**Background**

Food plants drive many short belt conveyors with a gearmotor hung on the side of the frame. It takes up aisle space, collects dirt and is hard to wash. Conveyor builders want a drum motor instead: a drive pulley with its motor and gearing sealed inside. It must fit frames that now carry a plain pulley.

**Goals**

- Belt speed at full load: 1.7 to 2.2 m/s on a 50 Hz supply.
- Belt pull: at least 430 N, running continuously in rooms up to 40 C.
- Belt tension, both strands together: 4,500 N, with a safety of 1.5 on yield.
- Wash-down with jets and detergent: IP66. Outside metal must not rust and may carry no coating.
- Shaft seals and oil can be changed without taking the drum body apart.
- An overheating motor must be able to trip the conveyor's contactor.
- Mass without oil: at most 30 kg, for two fitters.

**Constraints**

- Belt face: cylindrical, 136 mm in diameter and 600 mm long, as on the present pulleys. No screws or joints within it.
- Frame: two brackets, each a plate 25 mm thick with a slot 20 mm wide. Their inner faces are 631 to 632 mm apart. The drum lies level.
- Supply: three-phase, 400 V in most plants and 230 V in some. Two M20 x 1.5 cable entries, for glands of 25 mm across flats.
- The electrical connection may stand out at most 50 mm beyond one bracket, within a circle of 150 mm about the drum's axis, glands not counted.
- Volume: 2,000 a year.
- The maker is a mid-sized drive builder with its own machining, gear cutting, grinding, winding and assembly. Outside suppliers offer castings, forgings, pressings, sheet-metal work, extrusions, plastic and rubber mouldings, heat treatment and catalogue parts.

**Design reasoning**

**What the belt asks of the motor**

At the top of the speed range, 430 N × 2.2 m/s is 946 W, so I take a motor of 1 kW at its shaft. A 136 mm drum at 2 m/s turns at about 280 rpm.

A two-pole motor runs at about 2,800 rpm loaded and needs a ratio near 10. A four-pole motor would need only 5, but twice the torque, and so about twice the stack in the same bore. My stack is 120 long. Another 120 mm of sheet, 6,480 mm² in section, weighs nearly 6 kg and breaks the 30 kg limit. I choose two poles.

The rotor gives 1,000 W / 293 rad/s = 3.4 N m. I estimate 13.5 N m at a direct start, and size the drive for that peak.

**Getting ten to one past a standing shaft**

The shaft ends stand still in the brackets and the shell turns round them. The drive therefore ends in an internally toothed rim fixed to the shell's end.

One option is a central rotor pinion driving the rim through idlers. With 72 teeth in the rim, even the fastest permitted belt leaves the rotor fewer than 8 teeth, which is too few. I use two stages on one offset countershaft:

- 15 to 53 teeth, module 1, helical for quiet running at motor speed
- 25 to 72 teeth, module 1.5, spur

The ratio is 53/15 × 72/25 = 10.18. That gives 275 rpm and 1.96 m/s. With 2.5% lost at each mesh, the shell gets 33 N m, or 485 N at a radius of 68.

Both stages share a centre distance of 35.25, so the rotor stays on the drum's axis. The output pinion, 40.5 over its tips, passes beside the front shaft. A 30 mm shaft would just touch it, so the shaft is waisted to 28 there and clears it by 1 mm.

Rotor shaft, wheel and output pinion are 16MnCr5, hobbed, case hardened and ground. The rim is 42CrMo4, broached right through and nitrided. Six M4 screws hold it to the front housing.

**A beam made of shafts and castings**

Belt tension reaches the frame through the main bearings, and the standing core between them must act as one beam. Each bracket takes 2,250 N, about 49 mm outside its bearing's centre, so the core sees about 110 N m.

A single through shaft would be stiffest, but the rotor occupies the axis. I join two shafts of duplex stainless 1.4462 through a cast gearbox, a motor shield, the stator casing and a rear flange.

Each shaft ends in a 25 mm stub, keyed and pressed 0.035 tight into an aluminium hub of 50. Taking the front stub as a round of only 21, to allow for the keyway, and with its 8.2 lead bore, 110 N m gives 124 MPa. A direct start, with 130 N m at the shell, adds 73 of shear, or 177 together. 304 yields at about 205, a safety of only 1.2. 1.4462 yields at 450; it is dearer and harder to cut.

At the drawn size the fit presses at about 40 MPa and tilting adds or removes 26 at the hub's ends, so the joint stays closed when cold. The loosest H7/s6 pair, only 0.014 tight, presses at about 16 and would gape, so each stub is ground to its measured hub. Heat is not yet allowed for. Aluminium outgrows 1.4462, and 60 K of warming takes about 0.013 off the fit. That leaves 25 MPa, and the hub's ends begin to open.

Four M5 screws at each casing end see about 670 N apiece from bending, well below their preload.

Gearbox, shield and flange are A356, gravity die cast. At 2,000 a year a metal mould should pay, and it gives sound hubs for the press fits. The casing is a 6063 extrusion with four lobes for the screws, so one section serves the whole length. It is shrunk 0.1 tight onto the stator core. Aluminium outgrows steel by that much at about 84 K of warming, so a 4 mm spring pin through one lobe holds the core as well.

**Closing the drum without a screw in the belt face**

The shell is 304 tube with a 3 mm wall, bored to 132 at each end. Screws through it would break the belt face, and welding would warp the bearing seats. I press the end housings in, nominally 0.1 tight, until a 136 mm lip stops on the shell's end.

At the loosest fit, 0.06, the pressure is about 1.8 MPa. Over 30 mm of seat, with friction of 0.1, that holds 150 N m. A direct start brings 13.5 × 10.18 × 0.95 = 130 N m, so the margin is thin. The friction is assumed: it has to be measured with the seat's sealant, and the fit tightened if it is below 0.09.

Turned from bar, each housing would start as a slug of nearly 5 kg and lose more than half. Both ends therefore use one investment casting in 304, finished on the lathe. The front one is tapped for the rim, and the rear one gets two oil ports.

The main bearings are 6206 with C3 play. The front one locates the drum. The rear one can float 1.5 mm each way, while a core 60 K hotter than the shell grows about 0.6 mm.

**Keeping jets out and oil in**

About 1.5 litres of oil lubricates the gears and carries heat to the shell and belt. At each end a bought 35 × 50 × 7 double-lip seal runs on a hardened 420 sleeve, so wear falls on a piece that can be replaced. Outside it, a labyrinth with 0.5 mm of radial gap breaks the jet. Ring, seal, collar and sleeve all come out outwards, once the terminal box is off at the front.

Static joints are squeezed 20 to 23%: the O-rings in the shell and under the box, the cover gasket and the plug washers.

**Nine leads and a small box**

Six winding leads allow star for 400 V and delta for 230 V. Two more serve a bimetal switch buried in the winding, and one is earth. A bent stainless tube takes them past the gears into the hollow shaft. There a rubber packing with a hole for each lead stops the oil.

The box is an investment casting in 304, with a pocket that keys onto the shaft's flats. Centred on the shaft, it would leave 8 mm beside the terminal block for the supply wires. Set 15 mm off, it leaves 23.

**Order of assembly**

1. Wind and varnish the stator, then shrink on and pin the casing.
2. Press the rotor core, with its cast cage, onto its shaft. Fit the rotor in the shield and put both into the stator.
3. Screw on the rear flange with its shaft.
4. Build up the gearbox with gears and front shaft, draw the leads through, and screw it on.
5. Slide the front housing and rim into mesh, press on the shell, then press in the rear housing.
6. Fit sleeves, seals and labyrinths from outside, then packing and box. Fill with oil and plug.

**Check against the brief**

- Speed: 1.96 m/s calculated at 2,800 rpm; to be tested.
- Pull: 485 N calculated, from which the drag of seals and oil may take 55 at most to leave 430; to be tested, with the shell's press fit at a direct start.
- Continuous duty at 40 C: to be tested. The belt must cover most of the shell, since it takes the heat; the buyer has yet to be asked its width.
- Tension: missed in the hub fits, whose ends begin to open at 60 K of warming. Before release a tighter grip has to be worked out that stays closed when hot and doesn't overload the cast hubs when cold. The model doesn't have it yet. The shafts are strong enough: if the front one takes the whole torque of a direct start, its stub has a safety of 450 / 177 = 2.5, against 1.5 asked. Either bracket may take the torque, so both shafts are 1.4462. The hub fits, the cast floors and the gearbox's open side are to be proof-loaded too.
- IP66: to be tested.
- Rust: met on the outside, which is 304, with shafts of 1.4462 and copper rings under the oil plugs. The 420 sleeves behind the labyrinths resist less and are to be tested with the detergent.
- Seals and oil from outside: met, with the drum out of its brackets and tipped to drain through the rear ports.
- Overheat trip: met, by the switch; the contactor is the conveyor's.
- Mass: met at 25.4 kg dry, with 30 allowed; about 26.7 with oil. The stainless ends and stout hubs cost weight.
- Belt face: met, 136 × 600, plain.
- Brackets: met at the drawn sizes. Shoulders 630 apart leave 1 to 2 mm between the brackets, of which the terminal box allows 1 as end play. The flats are 19.9 across and drop into the slots; at a full 20 they could jam, so they need a minus tolerance, which isn't in the model yet.
- Supply and entries: met. Star links are fitted for 400 V, and the same terminals can be linked in delta for 230 V. Each M20 × 1.5 entry has a flat 27 wide, enough for a sealing washer of 26. Glands of 25 across flats are 28.9 over corners and fit side by side, 29.3 between axes.
- Connection: met. It stands out at most 44 mm, within a circle of 131; the limits are 50 and 150.
- Volume: not shown. Machining times and mould costs for 2,000 a year have to be worked out.

The rotor cage is cast in 99.7% aluminium. A380, a common die-casting grade, conducts less than half as well, so the slip would more than double. The belt would drop to about 1.8 m/s and the rotor would run hotter. Nothing brakes the drum: without power it coasts.

design.py (build123d, millimetres) builds the pieces and their assembly, and ends with product, the parts list, where each made piece names the folder of its shop programs. Its other words: bodies: what moves as one, the first standing still; joins: how the copies of a body hold; joints: a tree, each at 0 in the pose drawn; couples: gears, screws, belts and cables; order: each copy with the way it comes from, and how far; show: about six seconds of the product at work; stands: false if it is held, hung or bolted down; mounted: what a wall, door or bench holds; part_of: the larger machine; carries: the load of its use; yearly: how many are made in a year; spec: the ratings, loads, sizes and flows of such a product; harnesses: wires and cables with their ends, holds and runs, cut to length; fills: oil, gas, sand, potting or vacuum in a vessel, not drawn; tolerances: datums, sizes and fits that matter, by piece. Part 1 of 2:

FILE: design.py
"""Stainless conveyor drum motor 136 x 600: a 1 kW three-phase motor and two gear stages in oil."""
import math

from build123d import *


# Stations (_Z) run along the drum from the shell's end at the terminal box.
# Round pieces are half sections of (diameter, z) corners; C is a chamfer and R a radius there.


def C(size):
    return chamfer, size


def R(size):
    return fillet, size


ON_FACE = (Align.CENTER, Align.CENTER, Align.MIN)
UNDER_FACE = (Align.CENTER, Align.CENTER, Align.MAX)
PRESS = 0.1  # interference of the housings in the shell
ROTOR_FIT = 0.01  # the plain of the rotor core's seat only guides it: the knurls hold it
STUB_FIT = 0.035  # each stub is ground to its measured aluminium hub; the grip for a hot hub is still open
LIGHT_FIT, LABYRINTH_FIT = 0.02, 0.04  # sleeves and labyrinths, which are drawn off for a new seal
BEARING_FIT = 0.012  # interference of ground bearing seats
SLIP, SPIGOT_PLAY = 0.1, 0.02  # play of the geared rim's spigot, and of those that centre the rotor

# ---- Standard parts
MAIN_BEARING = (30, 62, 16)  # ISO 15 6206, clearance C3: bore, outside, width
DRIVE_BEARING = (20, 42, 12)  # 6004
TAIL_BEARING = (15, 35, 11)  # 6202
PINION_BEARING = (17, 35, 10)  # 6003
NEEDLE_BEARING = (20, 26, 16)  # HK2016
SEAL_BORE, SEAL_D, SEAL_W = 35, 50, 7  # DIN 3760 AS
# Circlips by their seat: thickness, groove diameter, groove width, lug height, ring width
SHAFT_CLIPS = {30: (1.5, 28.6, 1.6, 5, 3.5), 20: (1.2, 19, 1.3, 4, 2.6), 17: (1, 16.2, 1.1, 3.8, 2.3), 15: (1, 14.3, 1.1, 3.6, 2.2)}  # DIN 471
BORE_CLIPS = {62: (2, 65, 2.15, 7.3, 5.5), 42: (1.75, 44.5, 1.85, 5.9, 4.1), 35: (1.5, 37, 1.6, 5.4, 3.4)}  # DIN 472
SHAFT_KEY = (8, 7, 25, 4, 3.3)  # DIN 6885 A: width, height, length, depth in the shaft, depth in the hub
WHEEL_KEY = (5, 5, 16, 3, 2.3)
PITCH = {3: 0.5, 4: 0.7, 5: 0.8}  # ISO metric coarse
CLEARANCE = {3: 3.4, 4: 4.5, 5: 5.5}
GROMMET_HOLE, GROMMET_BORE, GROMMET_D, GROMMET_PANEL, GROMMET_LIP = 12, 8, 16, 3, 2
WAVE_WASHER_H = 1.7  # as fitted; 3.8 free
STATOR_PIN = (4, 16, 0.8)  # ISO 8752: diameter, length, wall
LOCK_WASHER = (4.1, 7.6, 0.9)  # DIN 127 B: bore, outside, thickness
CENTRE_HOLE_L = 3  # 60 degrees

# ---- Shell and end housings
SHELL_D, SHELL_L = 136, 600  # the cylindrical shell, for belts that the tail pulley or guides keep on track
SHELL_BORE, SHELL_SEAT_D, HOUSING_L = 130, 132, 36
BOSS_D, BOSS_H = 98, 6
STOP_T, SEAM = 1.5, 0.3  # the housing's lip, which stops on the end of the shell, and the chamfers where they meet
HOUSING_WEB, HOUSING_HUB_D, HOUSING_INSIDE_D = 5, 72, 123
SHELL_CORD, CORD_GROOVE_D, CORD_GROOVE_W, CORD_Z = 2, 128.8, 2.65, 27  # an O-ring seals each seat
MAIN_Z, MAIN_SEAT_D = 13, MAIN_BEARING[1] - 0.035  # main bearing's outer side, and its seat: P7, tight even when warm, hence C3 play
FLOAT = 1.5  # play of the rear main bearing each way, for length tolerances and heat
LABYRINTH_SEAT_D = 54
LABYRINTH_SEAT_Z, SEAL_Z, SEAL_RIB_BORE, BEARING_SHOULDER_D = 1.5, 2, 44, 52  # ring, seal and bearing each have a shoulder
COLLAR_Z = MAIN_Z + MAIN_BEARING[2]
RIM_D, RIM_W, RIM_Z, RIM_EDGE = 127, 22, 33, 0.4  # geared rim
RIM_SCREW_R, RIM_SCREWS, RIM_TAP_L, RIM_BOSS_D = 59.5, 6, 10, 10
OIL_PORT_D, OIL_PORT_PITCH, OIL_PORT_R = 10, 1, 41.5  # for DIN 908 M10 x 1 plugs
OIL_PORTS = [(0, OIL_PORT_R), (0, -OIL_PORT_R)]

SHELL_SEAT = [(SHELL_SEAT_D + 1.6, 0), (SHELL_SEAT_D, 2.5), (SHELL_SEAT_D, HOUSING_L + 1), (SHELL_BORE, HOUSING_L + 1)]  # 18 degree lead-in for the O-ring
HOUSING_FACE = [(BOSS_D, -BOSS_H, C(0.5)), (BOSS_D, -STOP_T), (SHELL_D, -STOP_T, C(SEAM))]
HOUSING_SEAT = [(SHELL_SEAT_D + PRESS, HOUSING_L, C(0.8)), (SHELL_SEAT_D + PRESS, 0), (SHELL_D, 0, C(SEAM))]
HOUSING_RECESS = [(RIM_D, HOUSING_L, C(0.3)), (RIM_D, RIM_Z), (HOUSING_INSIDE_D, RIM_Z)]
HOUSING_POCKET = [(HOUSING_INSIDE_D, HOUSING_WEB, R(3)), (HOUSING_HUB_D, HOUSING_WEB, R(3))]
HOUSING_BORE = [(MAIN_SEAT_D, HOUSING_L, C(1)), (MAIN_SEAT_D, MAIN_Z), (BEARING_SHOULDER_D, MAIN_Z), (BEARING_SHOULDER_D, MAIN_Z - 1), (SEAL_RIB_BORE, MAIN_Z - 1)]
HOUSING_MOUTH = [(LABYRINTH_SEAT_D, -BOSS_H, C(0.3)), (LABYRINTH_SEAT_D, LABYRINTH_SEAT_Z), (SEAL_D, LABYRINTH_SEAT_Z, C(0.7)),
                 (SEAL_D, SEAL_Z + SEAL_W), (SEAL_RIB_BORE, SEAL_Z + SEAL_W)]

# ---- Shafts, seal sleeves and labyrinths
SHAFT_D, FLATS, SHOULDER_Z, FLAT_L = 30, 19.9, -15, 26  # the flats drop into slots 20 wide
JOURNAL_D = SHAFT_D - 0.03  # f6: the bearing's standing ring slides on it, also when warm
END_D = SHAFT_D - 0.1  # sleeve and collar pass freely over the shaft's end
BOX_Z, BOX_POCKET = SHOULDER_Z - FLAT_L, 2  # back of the terminal box
FRONT_END_Z, REAR_END_Z = BOX_Z - BOX_POCKET, SHOULDER_Z - FLAT_L  # the rear end mirrors the front
COLLAR_D, COLLAR_W, WAIST_D, STUB_D, STUB_L = 35, 6, 28, 25, 32
STUB_SEAT_D, CORE_HUB_D = STUB_D + STUB_FIT, 2 * STUB_D  # the stubs, and the hubs of gearbox and rear flange round them
NIPPLE_D, NIPPLE_PITCH, NIPPLE_THREAD_END_Z = 14, 1.5, -6  # M14 x 1.5
CHAMBER_D, CHAMBER_Z, WASHER_T, LEAD_BORE = 12.5, 3, 1, 8.2  # the packing's chamber and its floor
PACKING_D, PACKING_NOSE_D, PACKING_L, PACKING_GAP = 12.7, 11.5, 10, 8.5  # a taper plug as moulded, and its length as squeezed
PACKING_HOLE_D, PACKING_HOLE_R, PACKING_EARTH_D = 1.3, 2.9, 1.6  # a tight hole for each lead, the earth in the middle
LABYRINTH_D, LABYRINTH_GAP = 44, 0.5
LABYRINTH_END_GAP = 1  # also the least that the rear end can float to
PULLER_GROOVE_D, PULLER_GROOVE_Z, PULLER_GROOVE_W, PULLER_HOLE_R = 48, -3, 2, 19
PULLER_HOLES = [(PULLER_HOLE_R, 0), (-PULLER_HOLE_R, 0)]  # M3: a puller screws into the collar, and the lower hole drains the labyrinth
SLEEVE_Z, SLEEVE_END_Z, SLEEVE_BORE = -LABYRINTH_END_GAP, MAIN_Z - SHAFT_CLIPS[SHAFT_D][0], JOURNAL_D - LIGHT_FIT  # it stops on the circlip

SLEEVE_OUTSIDE = [(SEAL_BORE - 1.1, SLEEVE_Z), (SEAL_BORE, SLEEVE_Z + 1.5), (SEAL_BORE, SLEEVE_END_Z)]  # 20 degree lead-in for the lips
SLEEVE_INSIDE = [(SLEEVE_BORE, SLEEVE_Z), (SLEEVE_BORE, SLEEVE_END_Z, C(0.5))]
LABYRINTH_COLLAR_OUTSIDE = [(LABYRINTH_D, SLEEVE_Z, C(0.3)), (LABYRINTH_D, -BOSS_H)]
LABYRINTH_COLLAR_INSIDE = [(JOURNAL_D - LABYRINTH_FIT, SLEEVE_Z, C(0.5)), (JOURNAL_D - LABYRINTH_FIT, -BOSS_H)]
LABYRINTH_RING_OUTSIDE = [(LABYRINTH_SEAT_D + LABYRINTH_FIT, -BOSS_H, C(0.3)), (LABYRINTH_SEAT_D + LABYRINTH_FIT, LABYRINTH_SEAT_Z, C(0.3))]
LABYRINTH_RING_INSIDE = [(d + 2 * LABYRINTH_GAP, z) for d, z in [(LABYRINTH_D, -BOSS_H), (LABYRINTH_D, 0), (SEAL_BORE, 0), (SEAL_BORE, LABYRINTH_SEAT_Z)]]

# ---- Gears: 20 degree involute, ratio 10.2
PRESSURE_ANGLE, BACKLASH = 20, 0.08
INPUT_MODULE, ROTOR_TEETH, WHEEL_TEETH, INPUT_SHIFT = 1, 15, 53, 0.3
OUTPUT_MODULE, PINION_TEETH, RIM_TEETH, RIM_ADDENDUM = 1.5, 25, 72, 0.8
CENTRES = OUTPUT_MODULE * (RIM_TEETH - PINION_TEETH) / 2
HELIX = math.degrees(math.acos(INPUT_MODULE * (ROTOR_TEETH + WHEEL_TEETH) / 2 / CENTRES))
ROTOR_PINION_W, WHEEL_W, WHEEL_HUB_D, WHEEL_HUB_L, WHEEL_BORE, PINION_W = 16, 14, 28, 4, 15, 16
WHEEL_L = WHEEL_HUB_L + WHEEL_W


def pitch_d(module, teeth, helix=0):
    return module * teeth / math.cos(math.radians(helix))


ROTOR_PINION_D = pitch_d(INPUT_MODULE, ROTOR_TEETH, HELIX) + 2 * INPUT_MODULE * (1 + INPUT_SHIFT)
WHEEL_D = pitch_d(INPUT_MODULE, WHEEL_TEETH, HELIX) + 2 * INPUT_MODULE * (1 - INPUT_SHIFT)
PINION_D = OUTPUT_MODULE * (PINION_TEETH + 2)
RIM_BORE = OUTPUT_MODULE * (RIM_TEETH - 2 * RIM_ADDENDUM)

# ---- Gearbox, shield, casing and rear flange
CORE_D, CORE_SCREW_R, FLANGE_T, SPIGOT_D, SPIGOT_L = 126, 58.5, 7, 108, 3
CORE_SCREWS = [(CORE_SCREW_R * math.cos(a), CORE_SCREW_R * math.sin(a)) for a in map(math.radians, range(45, 360, 90))]
GEARBOX_Z, GEARBOX_L, GEARBOX_FLOOR, GEARBOX_BOSS_L, WINDOW_W, SPOTFACE_D, SPOTFACE_H = 62, 84, 8, 56, 60, 10, 0.5
GEARBOX_INSIDE_D, GEARBOX_BOSS_D, DRAFT = 86, 47, 2
NEEDLE_SEAT_D, NEEDLE_JOURNAL_D = NEEDLE_BEARING[1] - 0.03, NEEDLE_BEARING[0] - 0.006  # R6 and h6
NEEDLE_Z, PINION_BEARING_Z, LEAD_IN = GEARBOX_Z + 0.5, GEARBOX_Z + 41, 0.8
PINION_Z, WHEEL_Z = HOUSING_L + 2, GEARBOX_Z + GEARBOX_BOSS_L + 2
SHIELD_Z, SHIELD_WEB_Z, SHIELD_HUB_L, SHIELD_EYE_D = GEARBOX_Z + GEARBOX_L, 3, 24, 36
OIL_HOLE_D, OIL_HOLE_R, GROMMET_SEAT_D = 10, 38, 18
SHIELD_OIL_HOLES = [(0, OIL_HOLE_R), (-OIL_HOLE_R, 0), (0, -OIL_HOLE_R)]
FLANGE_OIL_HOLES = SHIELD_OIL_HOLES + [(OIL_HOLE_R, 0)]
LEAD_HOLE, MOTOR_EARTH = (OIL_HOLE_R, 0), (24, -30)
TUBE_D, TUBE_WALL, TUBE_BEND_R, TUBE_ANGLE = GROMMET_BORE, 0.75, 20, 50  # the lead tube, from the hollow shaft to the grommet
TUBE_START_Z, TUBE_BEND_Z, TUBE_END_Z = GEARBOX_Z + 18, GEARBOX_Z + 40.5, SHIELD_Z + 10
TUBE_WAY = [(0, TUBE_START_Z), (0, TUBE_BEND_Z), (OIL_HOLE_R, TUBE_BEND_Z + OIL_HOLE_R / math.tan(math.radians(TUBE_ANGLE))), (OIL_HOLE_R, TUBE_END_Z)]
CASING_Z, CASING_L, CASING_D, CASING_BORE, CASING_LOBE_D, CASING_TAP_L = SHIELD_Z + FLANGE_T, 196, 115, 106, 10, 14
FLANGE_Z, TAIL_BEARING_Z, FLANGE_WALL_Z, FLANGE_WALL, FLANGE_EYE_D, FLANGE_L = CASING_Z + CASING_L, 15, 28, 8, 29, 64

FRONT_SHAFT_NOSE = [(END_D, FRONT_END_Z, C(1)), (END_D, -BOSS_H - 1), (JOURNAL_D, -BOSS_H), (JOURNAL_D, COLLAR_Z), (COLLAR_D, COLLAR_Z, C(0.3))]
FRONT_SHAFT_TAIL = [(STUB_SEAT_D, GEARBOX_Z + STUB_L, C(1)), (STUB_SEAT_D, GEARBOX_Z), (WAIST_D, GEARBOX_Z),
                    (WAIST_D, COLLAR_Z + COLLAR_W, R(2)), (COLLAR_D, COLLAR_Z + COLLAR_W, C(0.5))]
FRONT_SHAFT_INSIDE = [(NIPPLE_D, FRONT_END_Z), (NIPPLE_D, NIPPLE_THREAD_END_Z), (CHAMBER_D, NIPPLE_THREAD_END_Z), (CHAMBER_D, CHAMBER_Z),
                      (LEAD_BORE, CHAMBER_Z), (LEAD_BORE, GEARBOX_Z + STUB_L, C(2))]
REAR_STUB_Z = SHELL_L - FLANGE_Z - FLANGE_L  # from the shell's rear end
REAR_SHAFT_NOSE = [(END_D, REAR_END_Z, C(1)), (END_D, -BOSS_H - FLOAT - 1), (JOURNAL_D, -BOSS_H - FLOAT),
                   (JOURNAL_D, COLLAR_Z + FLOAT), (COLLAR_D, COLLAR_Z + FLOAT, C(0.3))]
REAR_SHAFT_TAIL = [(STUB_SEAT_D, REAR_STUB_Z + STUB_L, C(1)), (STUB_SEAT_D, REAR_STUB_Z), (COLLAR_D, REAR_STUB_Z, C(1))]

SHIELD_FRONT = [(SPIGOT_D - SPIGOT_PLAY, -SPIGOT_L, C(0.5)), (SPIGOT_D - SPIGOT_PLAY, 0), (CORE_D, 0)]
SHIELD_BACK = [(SPIGOT_D - SPIGOT_PLAY, FLANGE_T + SPIGOT_L, C(0.5)), (SPIGOT_D - SPIGOT_PLAY, FLANGE_T), (CORE_D, FLANGE_T)]
SHIELD_DISH = [(100, FLANGE_T + SPIGOT_L), (99, SHIELD_WEB_Z, R(2)), (56, SHIELD_WEB_Z, R(2)), (54, SHIELD_HUB_L)]
SHIELD_BORE = [(DRIVE_BEARING[1], SHIELD_HUB_L, C(0.5)), (DRIVE_BEARING[1], FLANGE_T), (SHIELD_EYE_D, FLANGE_T), (SHIELD_EYE_D, -SPIGOT_L)]
FLANGE_SPIGOT = [(SPIGOT_D - SPIGOT_PLAY, -SPIGOT_L, C(0.5)), (SPIGOT_D - SPIGOT_PLAY, 0), (CORE_D, 0)]
FLANGE_BACK = [(105, FLANGE_T, R(1.5)), (103, FLANGE_WALL_Z + FLANGE_WALL, R(5)), (CORE_HUB_D + 2, FLANGE_WALL_Z + FLANGE_WALL, R(4)), (CORE_HUB_D, FLANGE_L)]
FLANGE_DISH = [(45, TAIL_BEARING_Z), (46, FLANGE_WALL_Z, R(2)), (94, FLANGE_WALL_Z, R(2)), (97, -SPIGOT_L)]
WAVE_SEAT_Z = TAIL_BEARING_Z + TAIL_BEARING[2] + WAVE_WASHER_H
FLANGE_BORE = [(TAIL_BEARING[1], TAIL_BEARING_Z, C(0.5)), (TAIL_BEARING[1], WAVE_SEAT_Z), (FLANGE_EYE_D, WAVE_SEAT_Z),
               (FLANGE_EYE_D, FLANGE_L - STUB_L), (STUB_D, FLANGE_L - STUB_L), (STUB_D, FLANGE_L, C(LEAD_IN))]

# The output pinion, from its toothed end
PINION_SHOULDER, PINION_SEAT_D = PINION_BEARING_Z - PINION_Z, PINION_BEARING[0] + BEARING_FIT
PINION_JOURNAL_END, PINION_WHEEL_SEAT = NEEDLE_Z + NEEDLE_BEARING[2] + 3 - PINION_Z, WHEEL_Z - PINION_Z
PINION_L = PINION_WHEEL_SEAT + WHEEL_L + 3
PINION_SHANK = [(WHEEL_BORE, PINION_L, C(0.5)), (WHEEL_BORE, PINION_WHEEL_SEAT), (PINION_SEAT_D, PINION_WHEEL_SEAT, C(0.3)),
                (PINION_SEAT_D, PINION_SHOULDER), (NEEDLE_BEARING[0] - 0.6, PINION_SHOULDER), (NEEDLE_BEARING[0] - 0.6, PINION_JOURNAL_END + 1),
                (NEEDLE_JOURNAL_D, PINION_JOURNAL_END), (NEEDLE_JOURNAL_D, PINION_W, R(1.5)), (PINION_D, PINION_W)]
WHEEL_OUTSIDE = [(WHEEL_HUB_D, 0, C(0.5)), (WHEEL_HUB_D, WHEEL_HUB_L, R(1)), (WHEEL_D, WHEEL_HUB_L), (WHEEL_D, WHEEL_L)]

# ---- Two-pole motor
STACK_L, STATOR_D, STATOR_BORE, AIR_GAP = 120, SPIGOT_D + 0.1, 55, 0.35
STACK_Z = FLANGE_Z - 18 - STACK_L  # far enough in that its fit does not swell the rear register
STATOR_PIN_PLACE = Rot(0, 0, 45) * Location((CORE_D / 2, 0, STACK_L / 2), (0, 90, 0))  # through a lobe of the casing, which loses its grip when hot
SLOTS, TOOTH_W, SLOT_MOUTH, SLOT_NECK_R, SLOT_FLOOR_R = 24, 3.4, 2.2, 28.6, 42
SLOT_HALF = math.pi / SLOTS
SLOT_CENTRE_R = (SLOT_FLOOR_R + TOOTH_W / 2) / (1 + math.sin(SLOT_HALF))  # of the round floor
LINER_T, LINER_CUFF, HEAD_D, HEAD_BORE, HEAD_L = 0.25, 3, 88, 60, 34
LINER_L, HEAD_R = STACK_L + 2 * LINER_CUFF, (HEAD_D + HEAD_BORE) / 4
WEDGE_T, WEDGE_R, WEDGE_LEG = 0.35, 2, 3  # a cup, whose legs lap those of the liner
WEDGE_CENTRE_R = (TOOTH_W / 2 + LINER_T + WEDGE_R) / math.sin(SLOT_HALF)
WEDGE_END_R = WEDGE_CENTRE_R - WEDGE_R * math.sin(SLOT_HALF) + WEDGE_LEG * math.cos(SLOT_HALF)
SEPARATOR_BORES, SEPARATOR_L = (68.5, 78), HEAD_L - 2  # between the three phases, which lie in three tiers in each head
CROWNS = Pos(0, 0, -LINER_CUFF - HEAD_L), Location((0, 0, STACK_L + LINER_CUFF + HEAD_L), (180, 0, 0))  # of the heads, with z into them
SWITCH_SIZE, SWITCH_PLACE = (4, 7, 15), CROWNS[0] * Rot(0, 0, 50) * Pos(HEAD_R, 0, -3)  # buried in the front head, but for its lead end
BARS, BAR_R, BAR_H, BAR_W, SKEW = 18, 22, 9, 3.6, 360 / SLOTS
END_RING_D, END_RING_BORE, END_RING_L, ROTOR_BORE = 54, 34, 10, 20
# The rotor shaft, from its pinion's end
ROTOR_Z = WHEEL_Z + WHEEL_HUB_L - (ROTOR_PINION_W - WHEEL_W) / 2
ROTOR_NECK_D, ROTOR_COLLAR_D, DRIVE_SEAT_D, TAIL_SEAT_D = 13, 25, DRIVE_BEARING[0] + BEARING_FIT, TAIL_BEARING[0] + BEARING_FIT
ROTOR_DRIVE_SEAT, ROTOR_STACK_SEAT, ROTOR_TAIL_SEAT = CASING_Z - ROTOR_Z, STACK_Z - ROTOR_Z, FLANGE_Z + TAIL_BEARING_Z - ROTOR_Z
ROTOR_NECK_END, ROTOR_COLLAR, ROTOR_L = ROTOR_DRIVE_SEAT - 3.5, ROTOR_DRIVE_SEAT + DRIVE_BEARING[2], ROTOR_TAIL_SEAT + TAIL_BEARING[2]
ROTOR_NECK_R = 2  # where the overhung pinion bends the neck most
KNURL_L, KNURL_INSET = 10, 12  # DIN 82 RAA 0.5, a band near each end of the core's seat
ROTOR_NOSE = [(ROTOR_PINION_D, 0), (ROTOR_PINION_D, ROTOR_NECK_END), (DRIVE_SEAT_D, ROTOR_NECK_END, C(0.5)),
              (DRIVE_SEAT_D, ROTOR_COLLAR), (ROTOR_COLLAR_D, ROTOR_COLLAR)]
ROTOR_TAIL = [(TAIL_SEAT_D, ROTOR_L, C(0.5)), (TAIL_SEAT_D, ROTOR_TAIL_SEAT), (ROTOR_BORE - 1, ROTOR_TAIL_SEAT),
              (ROTOR_BORE - 1, ROTOR_STACK_SEAT + STACK_L + 2), (ROTOR_BORE + ROTOR_FIT, ROTOR_STACK_SEAT + STACK_L),
              (ROTOR_BORE + ROTOR_FIT, ROTOR_STACK_SEAT), (ROTOR_COLLAR_D, ROTOR_STACK_SEAT)]

# ---- Terminal box, from its back; the shaft enters at +y
BOX_D, BOX_L, BOX_CORNER, BOX_OFFSET = 94, 35, 6, 15
COVER_T, COVER_EDGE, COVER_SCREW_R, GASKET_T, GASKET_GAP = 4, 0.8, 41, 1, 0.8
COVER_SCREWS = [(COVER_SCREW_R * math.cos(a), COVER_SCREW_R * math.sin(a)) for a in map(math.radians, range(45, 360, 90))]
ENTRY_D, ENTRY_PITCH, ENTRY_Z, ENTRY_ANGLE, ENTRY_SEAT_R, ENTRY_SEAT_D = 20, 1.5, 19, 19, 45, 30  # M20 x 1.5, EN 60423; the seat takes a gland of 25 across flats
ENTRIES = [Rot(0, 0, a) * Location((0, -ENTRY_SEAT_R, ENTRY_Z), (90, 0, 0)) for a in (-ENTRY_ANGLE, ENTRY_ANGLE)]
PLUG_D, PLUG_H, PLUG_WASHER_T, PLUG_WASHER_GAP = 26, 3, 1.5, 1.2
BOX_WALL, BOX_PAD_D, BOX_PAD_H, BOX_POST_D, BOX_POST_H, BOX_TAP_L, ENTRY_WALL, BOX_FLOOR_R = 3, 38, 6, 9, 14, 9, 6, 2
POCKET_W, POCKET_L, POCKET_R, NIPPLE_HOLE_D = FLATS + 0.2, SHAFT_D + 0.4, 3.5, 14.5
O_RING_CORD, O_RING_SEAT_D, O_RING_SEAT_H = 1.5, 18, 1.15
GASKET_BORE, GASKET_EAR_D = 86, 11
POLES, POLE_PITCH, BLOCK_W, BLOCK_H, BLOCK_Y, BLOCK_EAR_T, BLOCK_ENTRY_H = 8, 5, 22, 16, -4, 3, 7
BLOCK_SCREWS = [(-24, BLOCK_Y), (24, BLOCK_Y)]
BOX_EARTHS = [(-28, 14), (30, -15)]  # for the motor's earth lead and for the supply's
NIPPLE_AF, NIPPLE_HEAD, NIPPLE_L, NIPPLE_RELIEF_D, NIPPLE_RELIEF_L = 18, 4, 19, 11.7, 3.15
PRESSURE_NIPPLE_L, NIPPLE_EDGE, KEY_SLOT_W, KEY_SLOT_H = 14, 0.8, 3, 2  # turned by a tubular key over the leads
NIPPLE_HEAD_OUTSIDE = [(NIPPLE_AF - 1, NIPPLE_HEAD), (NIPPLE_AF + 4, NIPPLE_HEAD - 1.5)]
NIPPLE_SHANK = [(NIPPLE_D, -NIPPLE_L, C(1)), (NIPPLE_D, 0), (NIPPLE_AF + 4, 0)]


# ---- Shapes that several pieces share

def half_section(corners):
    with BuildSketch(Plane.XZ) as section:
        Polygon(*[(d / 2, z) for d, z, *_ in corners], align=None)
        for d, z, (edge, size) in [corner for corner in corners if len(corner) == 3]:
            edge(section.vertices().sort_by_distance((d / 2, z))[0], size)
    return section.sketch.faces()[0]


def turned(corners):
    with BuildPart() as piece:
        revolve(half_section(corners), Axis.Z)
    return piece.part


def ring(bore, outside, start, length):
    return turned([(bore, start), (outside, start), (outside, start + length), (bore, start + length)])


def corners_on(sketch, d):
    """Where lobes or bosses meet a circle about the axis."""
    return [corner for corner in sketch.vertices() if abs(corner.Y) > 1 and abs(math.hypot(corner.X, corner.Y) - d / 2) < 0.01]


def shaft_groove(seat, start):
    return ring(SHAFT_CLIPS[seat][1], seat + 1, start, SHAFT_CLIPS[seat][2])


def bore_groove(seat, start):
    return ring(seat - 1, BORE_CLIPS[seat][1], start, BORE_CLIPS[seat][2])


def tapped_hole(size, depth):
    """A blind thread under z = 0, drilled three pitches deeper."""
    core, drilled = size - PITCH[size], depth + 3 * PITCH[size]
    return turned([(0, 0), (size, 0), (size, -depth), (core, -depth), (core, -drilled), (0, -drilled - 0.18 * core)])


def pin_hole():
    """For the stator pin, through the casing into the yoke."""
    d, length, _ = STATOR_PIN
    return turned([(0, 1), (d, 1), (d, -length - 1), (0, -length - 1 - 0.3 * d)])


def centre_hole(z, way):
    """Corners of a centre hole in an end face at z, from the axis outward."""
    return [(0, z + way * CENTRE_HOLE_L), (2 * CENTRE_HOLE_L * math.tan(math.radians(30)), z)]


def key_seat(key, shaft_d, z):
    """The floor of a keyway on the +x side of a shaft, with its length along the shaft."""
    return Plane((shaft_d / 2 - key[3], 0, z), (0, 0, 1), (1, 0, 0))


def shaft_keyway(key, shaft_d, z):
    with BuildPart() as keyway:
        with BuildSketch(key_seat(key, shaft_d, z)):
            SlotOverall(key[2], key[0])
        extrude(amount=key[1])
    return keyway.part


def hub_keyway(key, bore, start, length):
    return Solid.make_box(bore / 2 + key[4], key[0], length, Plane((0, -key[0] / 2, start)))


def tooth_outline(module, teeth, shift=0, helix=0, addendum=1, dedendum=1.25, backlash=BACKLASH):
    """The transverse section of involute teeth, with one tooth on +x."""
    pitch_r = pitch_d(module, teeth, helix) / 2
    angle = math.atan(math.tan(math.radians(PRESSURE_ANGLE)) / math.cos(math.radians(helix)))
    base_r, tip_r, root_r = pitch_r * math.cos(angle), pitch_r + module * (addendum + shift), pitch_r - module * (dedendum - shift)
    half_at_base = (math.pi / 2 + 2 * shift * math.tan(math.radians(PRESSURE_ANGLE))) / teeth - backlash / 2 / pitch_r + math.tan(angle) - angle

    def flank(r, side):
        roll = math.acos(min(1, base_r / r))
        return Vector(r, 0).rotate(Axis.Z, side * math.degrees(half_at_base - math.tan(roll) + roll))

    radii = [root_r + (tip_r - root_r) * i / 5 for i in range(6)]
    tooth = [Edge.make_spline([flank(r, -1) for r in radii]),
             Edge.make_three_point_arc(flank(tip_r, -1), (tip_r, 0), flank(tip_r, 1)),
             Edge.make_spline([flank(r, 1) for r in radii[::-1]]),
             Edge.make_line(flank(root_r, 1), flank(root_r, -1).rotate(Axis.Z, 360 / teeth))]
    return Face(Wire([edge.rotate(Axis.Z, 360 * i / teeth) for i in range(teeth) for edge in tooth]))


def helical_teeth(teeth, shift, helix, start, width):
    """Teeth of the input stage, with one on +x at half their width."""
    twist = math.degrees(2 * width * math.tan(math.radians(helix)) / pitch_d(INPUT_MODULE, teeth, helix))
    section = Location((0, 0, start), -twist / 2) * tooth_outline(INPUT_MODULE, teeth, shift, helix)
    return Solid.extrude_linear_with_rotation(section, (0, 0, start), (0, 0, width), twist)


def rim_opening():
    """The opening of the geared rim: its tooth gaps are the teeth of an outside gear."""
    return tooth_outline(OUTPUT_MODULE, RIM_TEETH, addendum=1.25, dedendum=RIM_ADDENDUM, backlash=-BACKLASH).rotate(Axis.Z, 180 / RIM_TEETH)


def slot_outline(inset, neck_r=SLOT_NECK_R):
    """A stator slot on +x between parallel teeth, with a round floor."""
    side = TOOTH_W / 2 + inset
    floor, neck = SLOT_CENTRE_R * math.sin(SLOT_HALF) - side, neck_r * math.tan(SLOT_HALF) - side / math.cos(SLOT_HALF)
    x, y = SLOT_CENTRE_R - floor * math.sin(SLOT_HALF), floor * math.cos(SLOT_HALF)
    with BuildSketch() as slot:
        with BuildLine():
            Polyline((x, y), (neck_r, neck), (neck_r, -neck), (x, -y))
            ThreePointArc((x, -y), (SLOT_CENTRE_R + floor, 0), (x, y))
        make_face()
    return slot.sketch


def wedge_outline(radius):
    """A round crown toward the mouth of the slot on +x, and two legs along its teeth."""
    sin, cos = math.sin(SLOT_HALF), math.cos(SLOT_HALF)
    x, y = WEDGE_CENTRE_R - radius * sin, radius * cos
    tip = y + (WEDGE_END_R - x) * sin / cos
    with BuildSketch() as cup:
        with BuildLine():
            Polyline((x, -y), (WEDGE_END_R, -tip), (WEDGE_END_R, tip), (x, y))
            ThreePointArc((x, y), (WEDGE_CENTRE_R - radius, 0), (x, -y))
        make_face()
    return cup.sketch


def rotor_bars():
    with BuildSketch() as slots:
        with PolarLocations(BAR_R, BARS):
            SlotOverall(BAR_H, BAR_W)
    return [Solid.extrude_linear_with_rotation(slot, (0, 0, 0), (0, 0, STACK_L), SKEW) for slot in slots.faces()]


# ---- Turning body

def make_shell():
    rear_seat = [(d, SHELL_L - z, *edge) for d, z, *edge in SHELL_SEAT]
    with BuildPart() as shell:
        revolve(half_section([*SHELL_SEAT, *rear_seat[::-1], (SHELL_D, SHELL_L, C(SEAM)), (SHELL_D, 0, C(SEAM))]), Axis.Z)
    return shell.part


def rim_bosses():
    """The bosses for the geared rim's screws, blended into the housing's wall."""
    with BuildSketch() as bosses:
        Circle(SHELL_BORE / 2)
        Circle(HOUSING_INSIDE_D / 2, mode=Mode.SUBTRACT)
        with PolarLocations(RIM_SCREW_R, RIM_SCREWS):
            Circle(RIM_BOSS_D / 2)
        fillet(corners_on(bosses, HOUSING_INSIDE_D), 2)
    return bosses.face()


def housing_body():
    """Both end housings come from one casting."""
    bosses = rim_bosses()
    with BuildPart() as housing:
        revolve(half_section([*HOUSING_FACE, *HOUSING_SEAT[::-1], *HOUSING_RECESS, *HOUSING_POCKET, (HOUSING_HUB_D, HOUSING_L),
                              *HOUSING_BORE, *HOUSING_MOUTH[::-1]]), Axis.Z)
        add(bore_groove(MAIN_BEARING[1], COLLAR_Z), mode=Mode.SUBTRACT)
        extrude(bosses, RIM_Z, dir=(0, 0, 1))
        add(ring(CORD_GROOVE_D, SHELL_D, CORD_Z - CORD_GROOVE_W / 2, CORD_GROOVE_W), mode=Mode.SUBTRACT)
    return housing.part


def make_front_housing():
    with BuildPart() as housing:
        add(housing_body())
        hole = tapped_hole(4, RIM_TAP_L)
        with Locations((0, 0, RIM_Z)), PolarLocations(RIM_SCREW_R, RIM_SCREWS):
            add(hole, mode=Mode.SUBTRACT)
    return housing.part


def make_rear_housing():
    with BuildPart() as housing:
        add(housing_body())
        with BuildSketch(Plane.XY.offset(-BOSS_H)):
            with Locations(OIL_PORTS):
                Circle(OIL_PORT_D / 2)
        extrude(amount=BOSS_H + HOUSING_WEB + 3, mode=Mode.SUBTRACT)
    return housing.part


def make_geared_rim():
    with BuildPart() as rim:
        Cylinder((RIM_D - SLIP) / 2, RIM_W, align=ON_FACE)
        chamfer(rim.edges().filter_by(GeomType.CIRCLE), RIM_EDGE)
        extrude(rim_opening(), RIM_W, dir=(0, 0, 1), mode=Mode.SUBTRACT)
        with PolarLocations(RIM_SCREW_R, RIM_SCREWS):
            Hole(CLEARANCE[4] / 2)
    return rim.part


def make_labyrinth_ring():
    """Its groove is the labyrinth's chamber, and takes the hooks of a puller."""
    with BuildPart() as labyrinth:
        revolve(half_section(LABYRINTH_RING_OUTSIDE + LABYRINTH_RING_INSIDE[::-1]), Axis.Z)
        add(ring(LABYRINTH_D, PULLER_GROOVE_D, PULLER_GROOVE_Z, PULLER_GROOVE_W), mode=Mode.SUBTRACT)
    return labyrinth.part


# ---- Fixed core

def shaft_body(corners, clip_z, stub_z):
    with BuildPart() as shaft:
        revolve(half_section(corners), Axis.Z)
        with BuildSketch(Plane.XY.offset(SHOULDER_Z)):
            Rectangle(2 * SHAFT_D, 2 * SHAFT_D)
            Rectangle(FLATS, 2 * SHAFT_D, mode=Mode.SUBTRACT)
        extrude(amount=-2 * FLAT_L, mode=Mode.SUBTRACT)
        add(shaft_groove(SHAFT_D, clip_z - SHAFT_CLIPS[SHAFT_D][2]), mode=Mode.SUBTRACT)
        add(shaft_keyway(SHAFT_KEY, STUB_D, stub_z + STUB_L / 2), mode=Mode.SUBTRACT)
    return shaft.part


def make_front_shaft():
    return shaft_body(FRONT_SHAFT_NOSE + FRONT_SHAFT_TAIL[::-1] + FRONT_SHAFT_INSIDE[::-1], MAIN_Z, GEARBOX_Z)


def make_rear_shaft():
    return shaft_body([(0, REAR_END_Z), *REAR_SHAFT_NOSE, *REAR_SHAFT_TAIL[::-1], (0, REAR_STUB_Z + STUB_L)], MAIN_Z - FLOAT, REAR_STUB_Z)


def make_seal_sleeve():
    return turned(SLEEVE_OUTSIDE + SLEEVE_INSIDE[::-1])


def make_labyrinth_collar():
    with BuildPart() as collar:
        revolve(half_section(LABYRINTH_COLLAR_OUTSIDE + LABYRINTH_COLLAR_INSIDE[::-1]), Axis.Z)
        with Locations(PULLER_HOLES):
            Hole(3 / 2)  # M3
    return collar.part


def gearbox_hollow(stock=0):
    """The room inside the gearbox casting, with the window in which the input wheel runs."""
    top = GEARBOX_L + stock
    with BuildPart() as hollow:
        with BuildSketch(Plane.XY.offset(GEARBOX_FLOOR)) as plan:
            Circle(GEARBOX_INSIDE_D / 2)
            with Locations((-CENTRES, 0)):
                Circle(GEARBOX_BOSS_D / 2, mode=Mode.SUBTRACT)  # boss of the output pinion
            fillet(corners_on(plan, GEARBOX_INSIDE_D), 2)
        extrude(amount=top - GEARBOX_FLOOR, taper=-DRAFT)
        fillet(hollow.edges().group_by(Axis.Z)[0], 1.5)
        revolve(half_section([(0, 0), (CORE_HUB_D + 10, 0), (CORE_HUB_D + 10, GEARBOX_FLOOR), (CORE_HUB_D + 2, GEARBOX_FLOOR, R(3)),
                              (CORE_HUB_D, STUB_L, R(2)), (0, STUB_L)]), Axis.Z, mode=Mode.SUBTRACT)
        with BuildSketch(Plane.XY.offset(GEARBOX_BOSS_L)):
            Rectangle(CORE_D / 2 + 5, WINDOW_W, align=(Align.MAX, Align.CENTER))
        extrude(amount=top - GEARBOX_BOSS_L, taper=-DRAFT)
    return hollow.part


def gearbox_casting(stock=0):
    flange_z = GEARBOX_L - FLANGE_T - SPOTFACE_H
    with BuildPart() as casting:
        revolve(half_section([(0, -stock), (96, -stock), (101, flange_z, R(3)), (CORE_D - 0.6, flange_z),
                              (CORE_D, GEARBOX_L + stock), (0, GEARBOX_L + stock)]), Axis.Z)
        with Locations((-CENTRES, 0, -stock)):
            Cone(20.5, 22.5, GEARBOX_BOSS_L + stock, align=ON_FACE)
        add(gearbox_hollow(stock), mode=Mode.SUBTRACT)
    return casting.part


def make_gearbox_housing():
    seat = PINION_BEARING_Z - GEARBOX_Z
    with BuildPart() as gearbox:
        add(gearbox_casting())
        with Locations((0, 0, GEARBOX_L)):
            Hole(SPIGOT_D / 2, SPIGOT_L + 0.5)
        Cylinder(STUB_D / 2, STUB_L, align=ON_FACE, mode=Mode.SUBTRACT)
        add(hub_keyway(SHAFT_KEY, STUB_D, 0, STUB_L), mode=Mode.SUBTRACT)
        groove = bore_groove(PINION_BEARING[1], seat + PINION_BEARING[2])
        with Locations((-CENTRES, 0, 0)):
            Hole(NEEDLE_SEAT_D / 2)
            with Locations((0, 0, GEARBOX_BOSS_L)):
                Hole(PINION_BEARING[1] / 2, GEARBOX_BOSS_L - seat)
            add(groove, mode=Mode.SUBTRACT)
        for x, d in (0, STUB_D), (-CENTRES, NEEDLE_SEAT_D):
            with Locations((x, 0, 0)):
                Cone(d / 2 + LEAD_IN, d / 2 - LEAD_IN, 2 * LEAD_IN, align=ON_FACE, mode=Mode.SUBTRACT)
        with Locations(CORE_SCREWS):
            Hole(CLEARANCE[5] / 2)
            Cylinder(SPOTFACE_D / 2, GEARBOX_L - FLANGE_T, align=ON_FACE, mode=Mode.SUBTRACT)
    return gearbox.part


def make_motor_shield():
    with BuildPart() as shield:
        revolve(half_section(SHIELD_FRONT + SHIELD_BACK[::-1] + SHIELD_DISH + SHIELD_BORE), Axis.Z)
        add(bore_groove(DRIVE_BEARING[1], FLANGE_T + DRIVE_BEARING[2]), mode=Mode.SUBTRACT)
        with Locations(CORE_SCREWS):
            Hole(CLEARANCE[5] / 2)
        with Locations(SHIELD_OIL_HOLES):
            Hole(OIL_HOLE_D / 2)
        with Locations(MOTOR_EARTH):
            Hole(4 / 2)  # M4
        with Locations(Location((*LEAD_HOLE, -SPIGOT_L), (180, 0, 0))):
            CounterBoreHole(GROMMET_HOLE / 2, GROMMET_SEAT_D / 2, SPIGOT_L + SHIELD_WEB_Z - GROMMET_PANEL)
    return shield.part


def tube_way():
    return Plane.XZ * FilletPolyline(*TUBE_WAY, radius=TUBE_BEND_R).wire()


def make_lead_tube():
    """Carries the leads past the gears: set in the hollow shaft with retaining compound, and steadied by the grommet."""
    way = tube_way()
    with BuildPart() as tube:
        with BuildSketch(Plane.XY.offset(TUBE_START_Z)):
            Circle(TUBE_D / 2)
            Circle(TUBE_D / 2 - TUBE_WALL, mode=Mode.SUBTRACT)
        sweep(path=way)
    return tube.part


def casing_section():
    with BuildSketch() as section:
        Circle(CASING_D / 2)
        with Locations(CORE_SCREWS):
            Circle(CASING_LOBE_D / 2)
        fillet(corners_on(section, CASING_D), 3)
        Circle(CASING_BORE / 2, mode=Mode.SUBTRACT)
    return section.face()


def make_stator_casing():
    with BuildPart() as casing:
        extrude(casing_section(), CASING_L)
        add(turned([(0, 0), (SPIGOT_D + 1, 0), (SPIGOT_D, 0.5), (SPIGOT_D, CASING_L - 0.5), (SPIGOT_D + 1, CASING_L), (0, CASING_L)]), mode=Mode.SUBTRACT)
        add(Pos(0, 0, STACK_Z - CASING_Z) * STATOR_PIN_PLACE * pin_hole(), mode=Mode.SUBTRACT)
        hole = tapped_hole(5, CASING_TAP_L)
        with Locations(Rot(180, 0, 0), Pos(0, 0, CASING_L)), Locations(CORE_SCREWS):
            add(hole, mode=Mode.SUBTRACT)
    return casing.part


def make_rear_flange():
    with BuildPart() as flange:
        revolve(half_section([*FLANGE_SPIGOT, (CORE_D, FLANGE_T), *FLANGE_BACK, *FLANGE_BORE[::-1], *FLANGE_DISH]), Axis.Z)
        add(hub_keyway(SHAFT_KEY, STUB_D, TAIL_BEARING_Z, FLANGE_L), mode=Mode.SUBTRACT)
        with Locations(CORE_SCREWS):
            Hole(CLEARANCE[5] / 2)
        with Locations(FLANGE_OIL_HOLES):
            Hole(OIL_HOLE_D / 2)
    return flange.part


def stator_stack():
    slot = slot_outline(0)
    with BuildPart() as core:
        with BuildSketch():
            Circle(STATOR_D / 2)
            Circle(STATOR_BORE / 2, mode=Mode.SUBTRACT)
            with PolarLocations(0, SLOTS):
                add(slot, mode=Mode.SUBTRACT)
            with PolarLocations(SLOT_NECK_R, SLOTS):
                Rectangle(4, SLOT_MOUTH, mode=Mode.SUBTRACT)
        extrude(amount=STACK_L)
    return core.part


def make_stator_core():
    with BuildPart() as core:
        add(stator_stack())
        add(STATOR_PIN_PLACE * pin_hole(), mode=Mode.SUBTRACT)
    return core.part


def make_slot_liner():
    with BuildPart() as liner:
        with BuildSketch(Plane.XY.offset(-LINER_CUFF)):
            add(slot_outline(0))
            add(slot_outline(LINER_T), mode=Mode.SUBTRACT)
        extrude(amount=LINER_L)
    return liner.part


def make_slot_wedge():
    """Shuts the mouth of a slot over its wires."""
    with BuildPart() as wedge:
        with BuildSketch(Plane.XY.offset(-LINER_CUFF)):
            add(wedge_outline(WEDGE_R))
            add(wedge_outline(WEDGE_R - WEDGE_T), mode=Mode.SUBTRACT)
        extrude(amount=LINER_L)
    return wedge.part


def make_inner_phase_separator():
    return ring(SEPARATOR_BORES[0], SEPARATOR_BORES[0] + 2 * LINER_T, 0, SEPARATOR_L)


def make_outer_phase_separator():
    return ring(SEPARATOR_BORES[1], SEPARATOR_BORES[1] + 2 * LINER_T, 0, SEPARATOR_L)


def make_winding():
    """The room that the coils of the three phases fill, with their laced heads."""
    coil_side = slot_outline(LINER_T, WEDGE_END_R) + wedge_outline(WEDGE_R - WEDGE_T)
    head = turned([(HEAD_BORE, HEAD_L), (HEAD_D, HEAD_L, R(2)), (HEAD_D, 0, R(3)), (HEAD_BORE, 0, R(3))])
    head -= [make_inner_phase_separator(), make_outer_phase_separator()]
    with BuildPart() as winding:
        with BuildSketch(Plane.XY.offset(-LINER_CUFF)):
            with PolarLocations(0, SLOTS):
                add(coil_side)
        extrude(amount=LINER_L)
        with Locations(*CROWNS):
            add(head)
        add(SWITCH_PLACE * make_thermal_switch(), mode=Mode.SUBTRACT)
    return winding.part


# ---- Rotor and gears

def make_rotor_core(stock=0):
    with BuildPart() as core:
        Cylinder(STATOR_BORE / 2 - AIR_GAP + stock, STACK_L, align=ON_FACE)
        Hole(ROTOR_BORE / 2)
        add(rotor_bars(), mode=Mode.SUBTRACT)
    return core.part


def end_ring(foot, crown):
    return [(END_RING_BORE, foot), (END_RING_D, foot), (END_RING_D - 1, crown, R(1)), (END_RING_BORE + 1.4, crown, R(1))]


def make_rotor_cage():
    with BuildPart() as cage:
        add(rotor_bars())
        revolve(half_section(end_ring(0, -END_RING_L)), Axis.Z)
        revolve(half_section(end_ring(STACK_L, STACK_L + END_RING_L)), Axis.Z)
    return cage.part


def make_rotor_shaft():
    """The helical pinion is cut on its end, and the rotor core's seat is knurled."""
    neck = [(0, ROTOR_PINION_W), (ROTOR_NECK_D, ROTOR_PINION_W), (ROTOR_NECK_D, ROTOR_NECK_END, R(ROTOR_NECK_R))]
    with BuildPart() as shaft:
        revolve(half_section([*neck, *ROTOR_NOSE[2:], *ROTOR_TAIL[::-1], *centre_hole(ROTOR_L, -1)[::-1]]), Axis.Z)
        add(shaft_groove(DRIVE_BEARING[0], ROTOR_DRIVE_SEAT - SHAFT_CLIPS[DRIVE_BEARING[0]][2]), mode=Mode.SUBTRACT)
        add(helical_teeth(ROTOR_TEETH, INPUT_SHIFT, HELIX, 0, ROTOR_PINION_W))
        revolve(half_section([*centre_hole(0, 1), (0, 0)]), Axis.Z, mode=Mode.SUBTRACT)
    return shaft.part


def make_input_wheel():
    with BuildPart() as wheel:
        revolve(half_section([(0, 0), *WHEEL_OUTSIDE[:2], (WHEEL_HUB_D + 4, WHEEL_HUB_L), (WHEEL_HUB_D + 4, WHEEL_L), (0, WHEEL_L)]), Axis.Z)
        add(helical_teeth(WHEEL_TEETH, -INPUT_SHIFT, -HELIX, WHEEL_HUB_L, WHEEL_W))
        Hole(WHEEL_BORE / 2)
        add(hub_keyway(WHEEL_KEY, WHEEL_BORE, 0, WHEEL_L), mode=Mode.SUBTRACT)
    return wheel.part


def make_output_pinion():
    with BuildPart() as pinion:
        revolve(half_section([*centre_hole(PINION_L, -1), *PINION_SHANK[:-1], (PINION_D - 10, PINION_W), (PINION_D - 10, PINION_W - 1), (0, PINION_W - 1)]), Axis.Z)
        extrude(tooth_outline(OUTPUT_MODULE, PINION_TEETH), PINION_W, dir=(0, 0, 1))
        revolve(half_section([*centre_hole(0, 1), (0, 0)]), Axis.Z, mode=Mode.SUBTRACT)
        add(shaft_groove(PINION_BEARING[0], PINION_SHOULDER + PINION_BEARING[2]), mode=Mode.SUBTRACT)
        add(shaft_groove(WHEEL_BORE, PINION_WHEEL_SEAT + WHEEL_L), mode=Mode.SUBTRACT)
        add(shaft_keyway(WHEEL_KEY, WHEEL_BORE, PINION_WHEEL_SEAT + WHEEL_L / 2), mode=Mode.SUBTRACT)
    return pinion.part


# ---- Terminal box

def box_post(d, height):
    """A post on the floor of the box, with a radius at its foot."""
    return turned([(0, 0), (d + 3, 0), (d + 3, BOX_WALL), (d, BOX_WALL, R(1)), (d, height), (0, height)])


def box_hollow(stock=0):
    """The room inside the box casting."""
    inside, post, pad = BOX_D - 2 * BOX_WALL, box_post(BOX_POST_D, BOX_POST_H), box_post(BOX_PAD_D, BOX_PAD_H)
    with BuildPart() as hollow:
        with BuildSketch(Plane.XY.offset(BOX_WALL)) as plan:
            Circle(inside / 2)
            with Locations((0, ENTRY_WALL + 2)):
                Circle(inside / 2 + 2, mode=Mode.INTERSECT)  # leaves a thick wall for the cable entries
            with Locations(COVER_SCREWS):
                Circle(BOX_POST_D / 2, mode=Mode.SUBTRACT)
            fillet(plan.vertices(), 3)
        extrude(amount=BOX_L + stock - BOX_WALL)
        fillet(hollow.edges().group_by(Axis.Z)[0], BOX_FLOOR_R)
        with Locations(*BLOCK_SCREWS, *BOX_EARTHS):
            add(post, mode=Mode.SUBTRACT)
        with Locations((0, BOX_OFFSET)):
            add(pad, mode=Mode.SUBTRACT)
    return hollow.part


def box_casting(stock=0):
    with BuildPart() as casting:
        revolve(half_section([(0, 0), (BOX_D, 0, R(BOX_CORNER)), (BOX_D, BOX_L + stock), (0, BOX_L + stock)]), Axis.Z)
        add(box_hollow(stock), mode=Mode.SUBTRACT)
    return casting.part

def make_terminal_box():
    m4, m3 = tapped_hole(4, BOX_TAP_L), tapped_hole(3, BOX_TAP_L)
    with BuildPart() as box:
        add(box_casting())
        with BuildSketch():  # the shaft's flats key into this pocket
            with Locations((0, BOX_OFFSET)):
                RectangleRounded(POCKET_W, POCKET_L, POCKET_R)
        extrude(amount=BOX_POCKET, mode=Mode.SUBTRACT)
        with Locations(Location((0, BOX_OFFSET, BOX_POCKET), (180, 0, 0))):
            CounterBoreHole(NIPPLE_HOLE_D / 2, O_RING_SEAT_D / 2, O_RING_SEAT_H)
        with Locations(ENTRIES):
            Cylinder(ENTRY_D / 2, 2 * ENTRY_WALL, align=UNDER_FACE, mode=Mode.SUBTRACT)
            Cylinder(ENTRY_SEAT_D / 2, ENTRY_WALL, align=ON_FACE, mode=Mode.SUBTRACT)
        with Locations(*[(*at, BOX_L) for at in COVER_SCREWS], *[(*at, BOX_POST_H) for at in BOX_EARTHS]):
            add(m4, mode=Mode.SUBTRACT)
        with Locations([(*at, BOX_POST_H) for at in BLOCK_SCREWS]):
            add(m3, mode=Mode.SUBTRACT)
    return box.part


def make_box_cover():
    with BuildPart() as cover:
        Cylinder(BOX_D / 2, COVER_T, align=ON_FACE)
        chamfer(cover.edges().group_by(Axis.Z)[-1], COVER_EDGE)
        with Locations(COVER_SCREWS):
            Hole(CLEARANCE[4] / 2)
    return cover.part


def make_cover_gasket():
    with BuildPart() as gasket:
        with BuildSketch():
            Circle(BOX_D / 2)
            Circle(GASKET_BORE / 2, mode=Mode.SUBTRACT)
            with Locations(COVER_SCREWS):
                Circle(GASKET_EAR_D / 2)
                Circle(CLEARANCE[4] / 2, mode=Mode.SUBTRACT)
        extrude(amount=GASKET_T)
    return gasket.part


def make_connection_nipple():
    with BuildPart() as nipple:
        revolve(half_section([(LEAD_BORE, -NIPPLE_L), *NIPPLE_SHANK, *NIPPLE_HEAD_OUTSIDE[::-1], (LEAD_BORE, NIPPLE_HEAD, C(1))]), Axis.Z)
        with BuildSketch():
            RegularPolygon(NIPPLE_AF / 2, 6, major_radius=False)
        extrude(amount=NIPPLE_L, both=True, mode=Mode.INTERSECT)
        add(ring(NIPPLE_RELIEF_D, NIPPLE_D + 1, -NIPPLE_RELIEF_L, NIPPLE_RELIEF_L), mode=Mode.SUBTRACT)
    return nipple.part


def make_pressure_nipple():
    with BuildPart() as nipple:
        Cylinder(NIPPLE_D / 2, PRESSURE_NIPPLE_L, align=ON_FACE)
        Hole(LEAD_BORE / 2)
        chamfer(nipple.edges().filter_by(GeomType.CIRCLE), NIPPLE_EDGE)
        Box(NIPPLE_D, KEY_SLOT_W, KEY_SLOT_H, align=ON_FACE, mode=Mode.SUBTRACT)
    return nipple.part


def make_lead_packing():
    """The pressure nipple squeezes it round each lead, and keeps the oil out of the box."""
    with BuildPart() as packing:
        Cone(PACKING_D / 2, PACKING_NOSE_D / 2, PACKING_L, align=ON_FACE)
        Hole(PACKING_EARTH_D / 2)
        with PolarLocations(PACKING_HOLE_R, POLES):
            Hole(PACKING_HOLE_D / 2)
    return packing.part


# ---- Bought parts

def make_inner_ring(bearing):
    bore, outside, width = bearing
    return ring(bore, bore + 0.32 * (outside - bore), 0, width)


def make_outer_ring(bearing):
    bore, outside, width = bearing
    return turned([(bore + 0.34 * (outside - bore), 0), (outside, 0, C(0.3)), (outside, width, C(0.3)), (bore + 0.34 * (outside - bore), width)])


def make_needle_cup():
    bore, outside, width = NEEDLE_BEARING
    with BuildPart() as cup:
        Cylinder(outside / 2, width)
        fillet(cup.edges().filter_by(GeomType.CIRCLE), 0.8)
        Cylinder(outside / 2 - 1, width - 2, mode=Mode.SUBTRACT)
        Cylinder(bore / 2 + 0.4, width, mode=Mode.SUBTRACT)
    return Pos(0, 0, width / 2) * cup.part


def make_needles():
    bore, outside, width = NEEDLE_BEARING
    with BuildPart() as needles:
        Cylinder(bore / 2 + 1.5, width - 2.2)  # the cage
        Cylinder(bore / 2 + 0.6, width, mode=Mode.SUBTRACT)
        with PolarLocations(bore / 2 + 1, 26):
            Cylinder(0.99, width - 3.4)
    return Pos(0, 0, width / 2) * needles.part


def make_lip_seal():
    outside = [(SEAL_D - 1.2, 0), (SEAL_D, 0.7), (SEAL_D, SEAL_W - 0.7), (SEAL_D - 1.2, SEAL_W), (SEAL_D - 4.5, SEAL_W), (SEAL_D - 4.5, 2)]
    lips = [(4.2, 2), (3.5, 3), (5.6, 4.6), (5, 6.2), (3.2, 6.6), (0, 5), (2.9, 2), (3, 1.3), (0, 0.7), (0, 0.3), (3.1, 0)]
    return turned(outside + [(SEAL_BORE + d, z) for d, z in lips])


def make_shaft_circlip(seat):
    thickness, groove, _, lug, width = SHAFT_CLIPS[seat]
    with BuildPart() as clip:
        with BuildSketch():
            with Locations((0, 0.2 * width)):
                Circle(groove / 2 + 0.8 * width)
            Rectangle(2.8 * lug, groove / 2 + 0.7 * lug, align=(Align.CENTER, Align.MAX))
            Circle(groove / 2, mode=Mode.SUBTRACT)
            Rectangle(0.9 * lug, seat, align=(Align.CENTER, Align.MAX), mode=Mode.SUBTRACT)
            with Locations((0, -groove / 2 - 0.3 * lug)), GridLocations(1.9 * lug, 1, 2, 1):
                Circle(0.2 * lug, mode=Mode.SUBTRACT)  # for the pliers
        extrude(amount=thickness)
    return clip.part
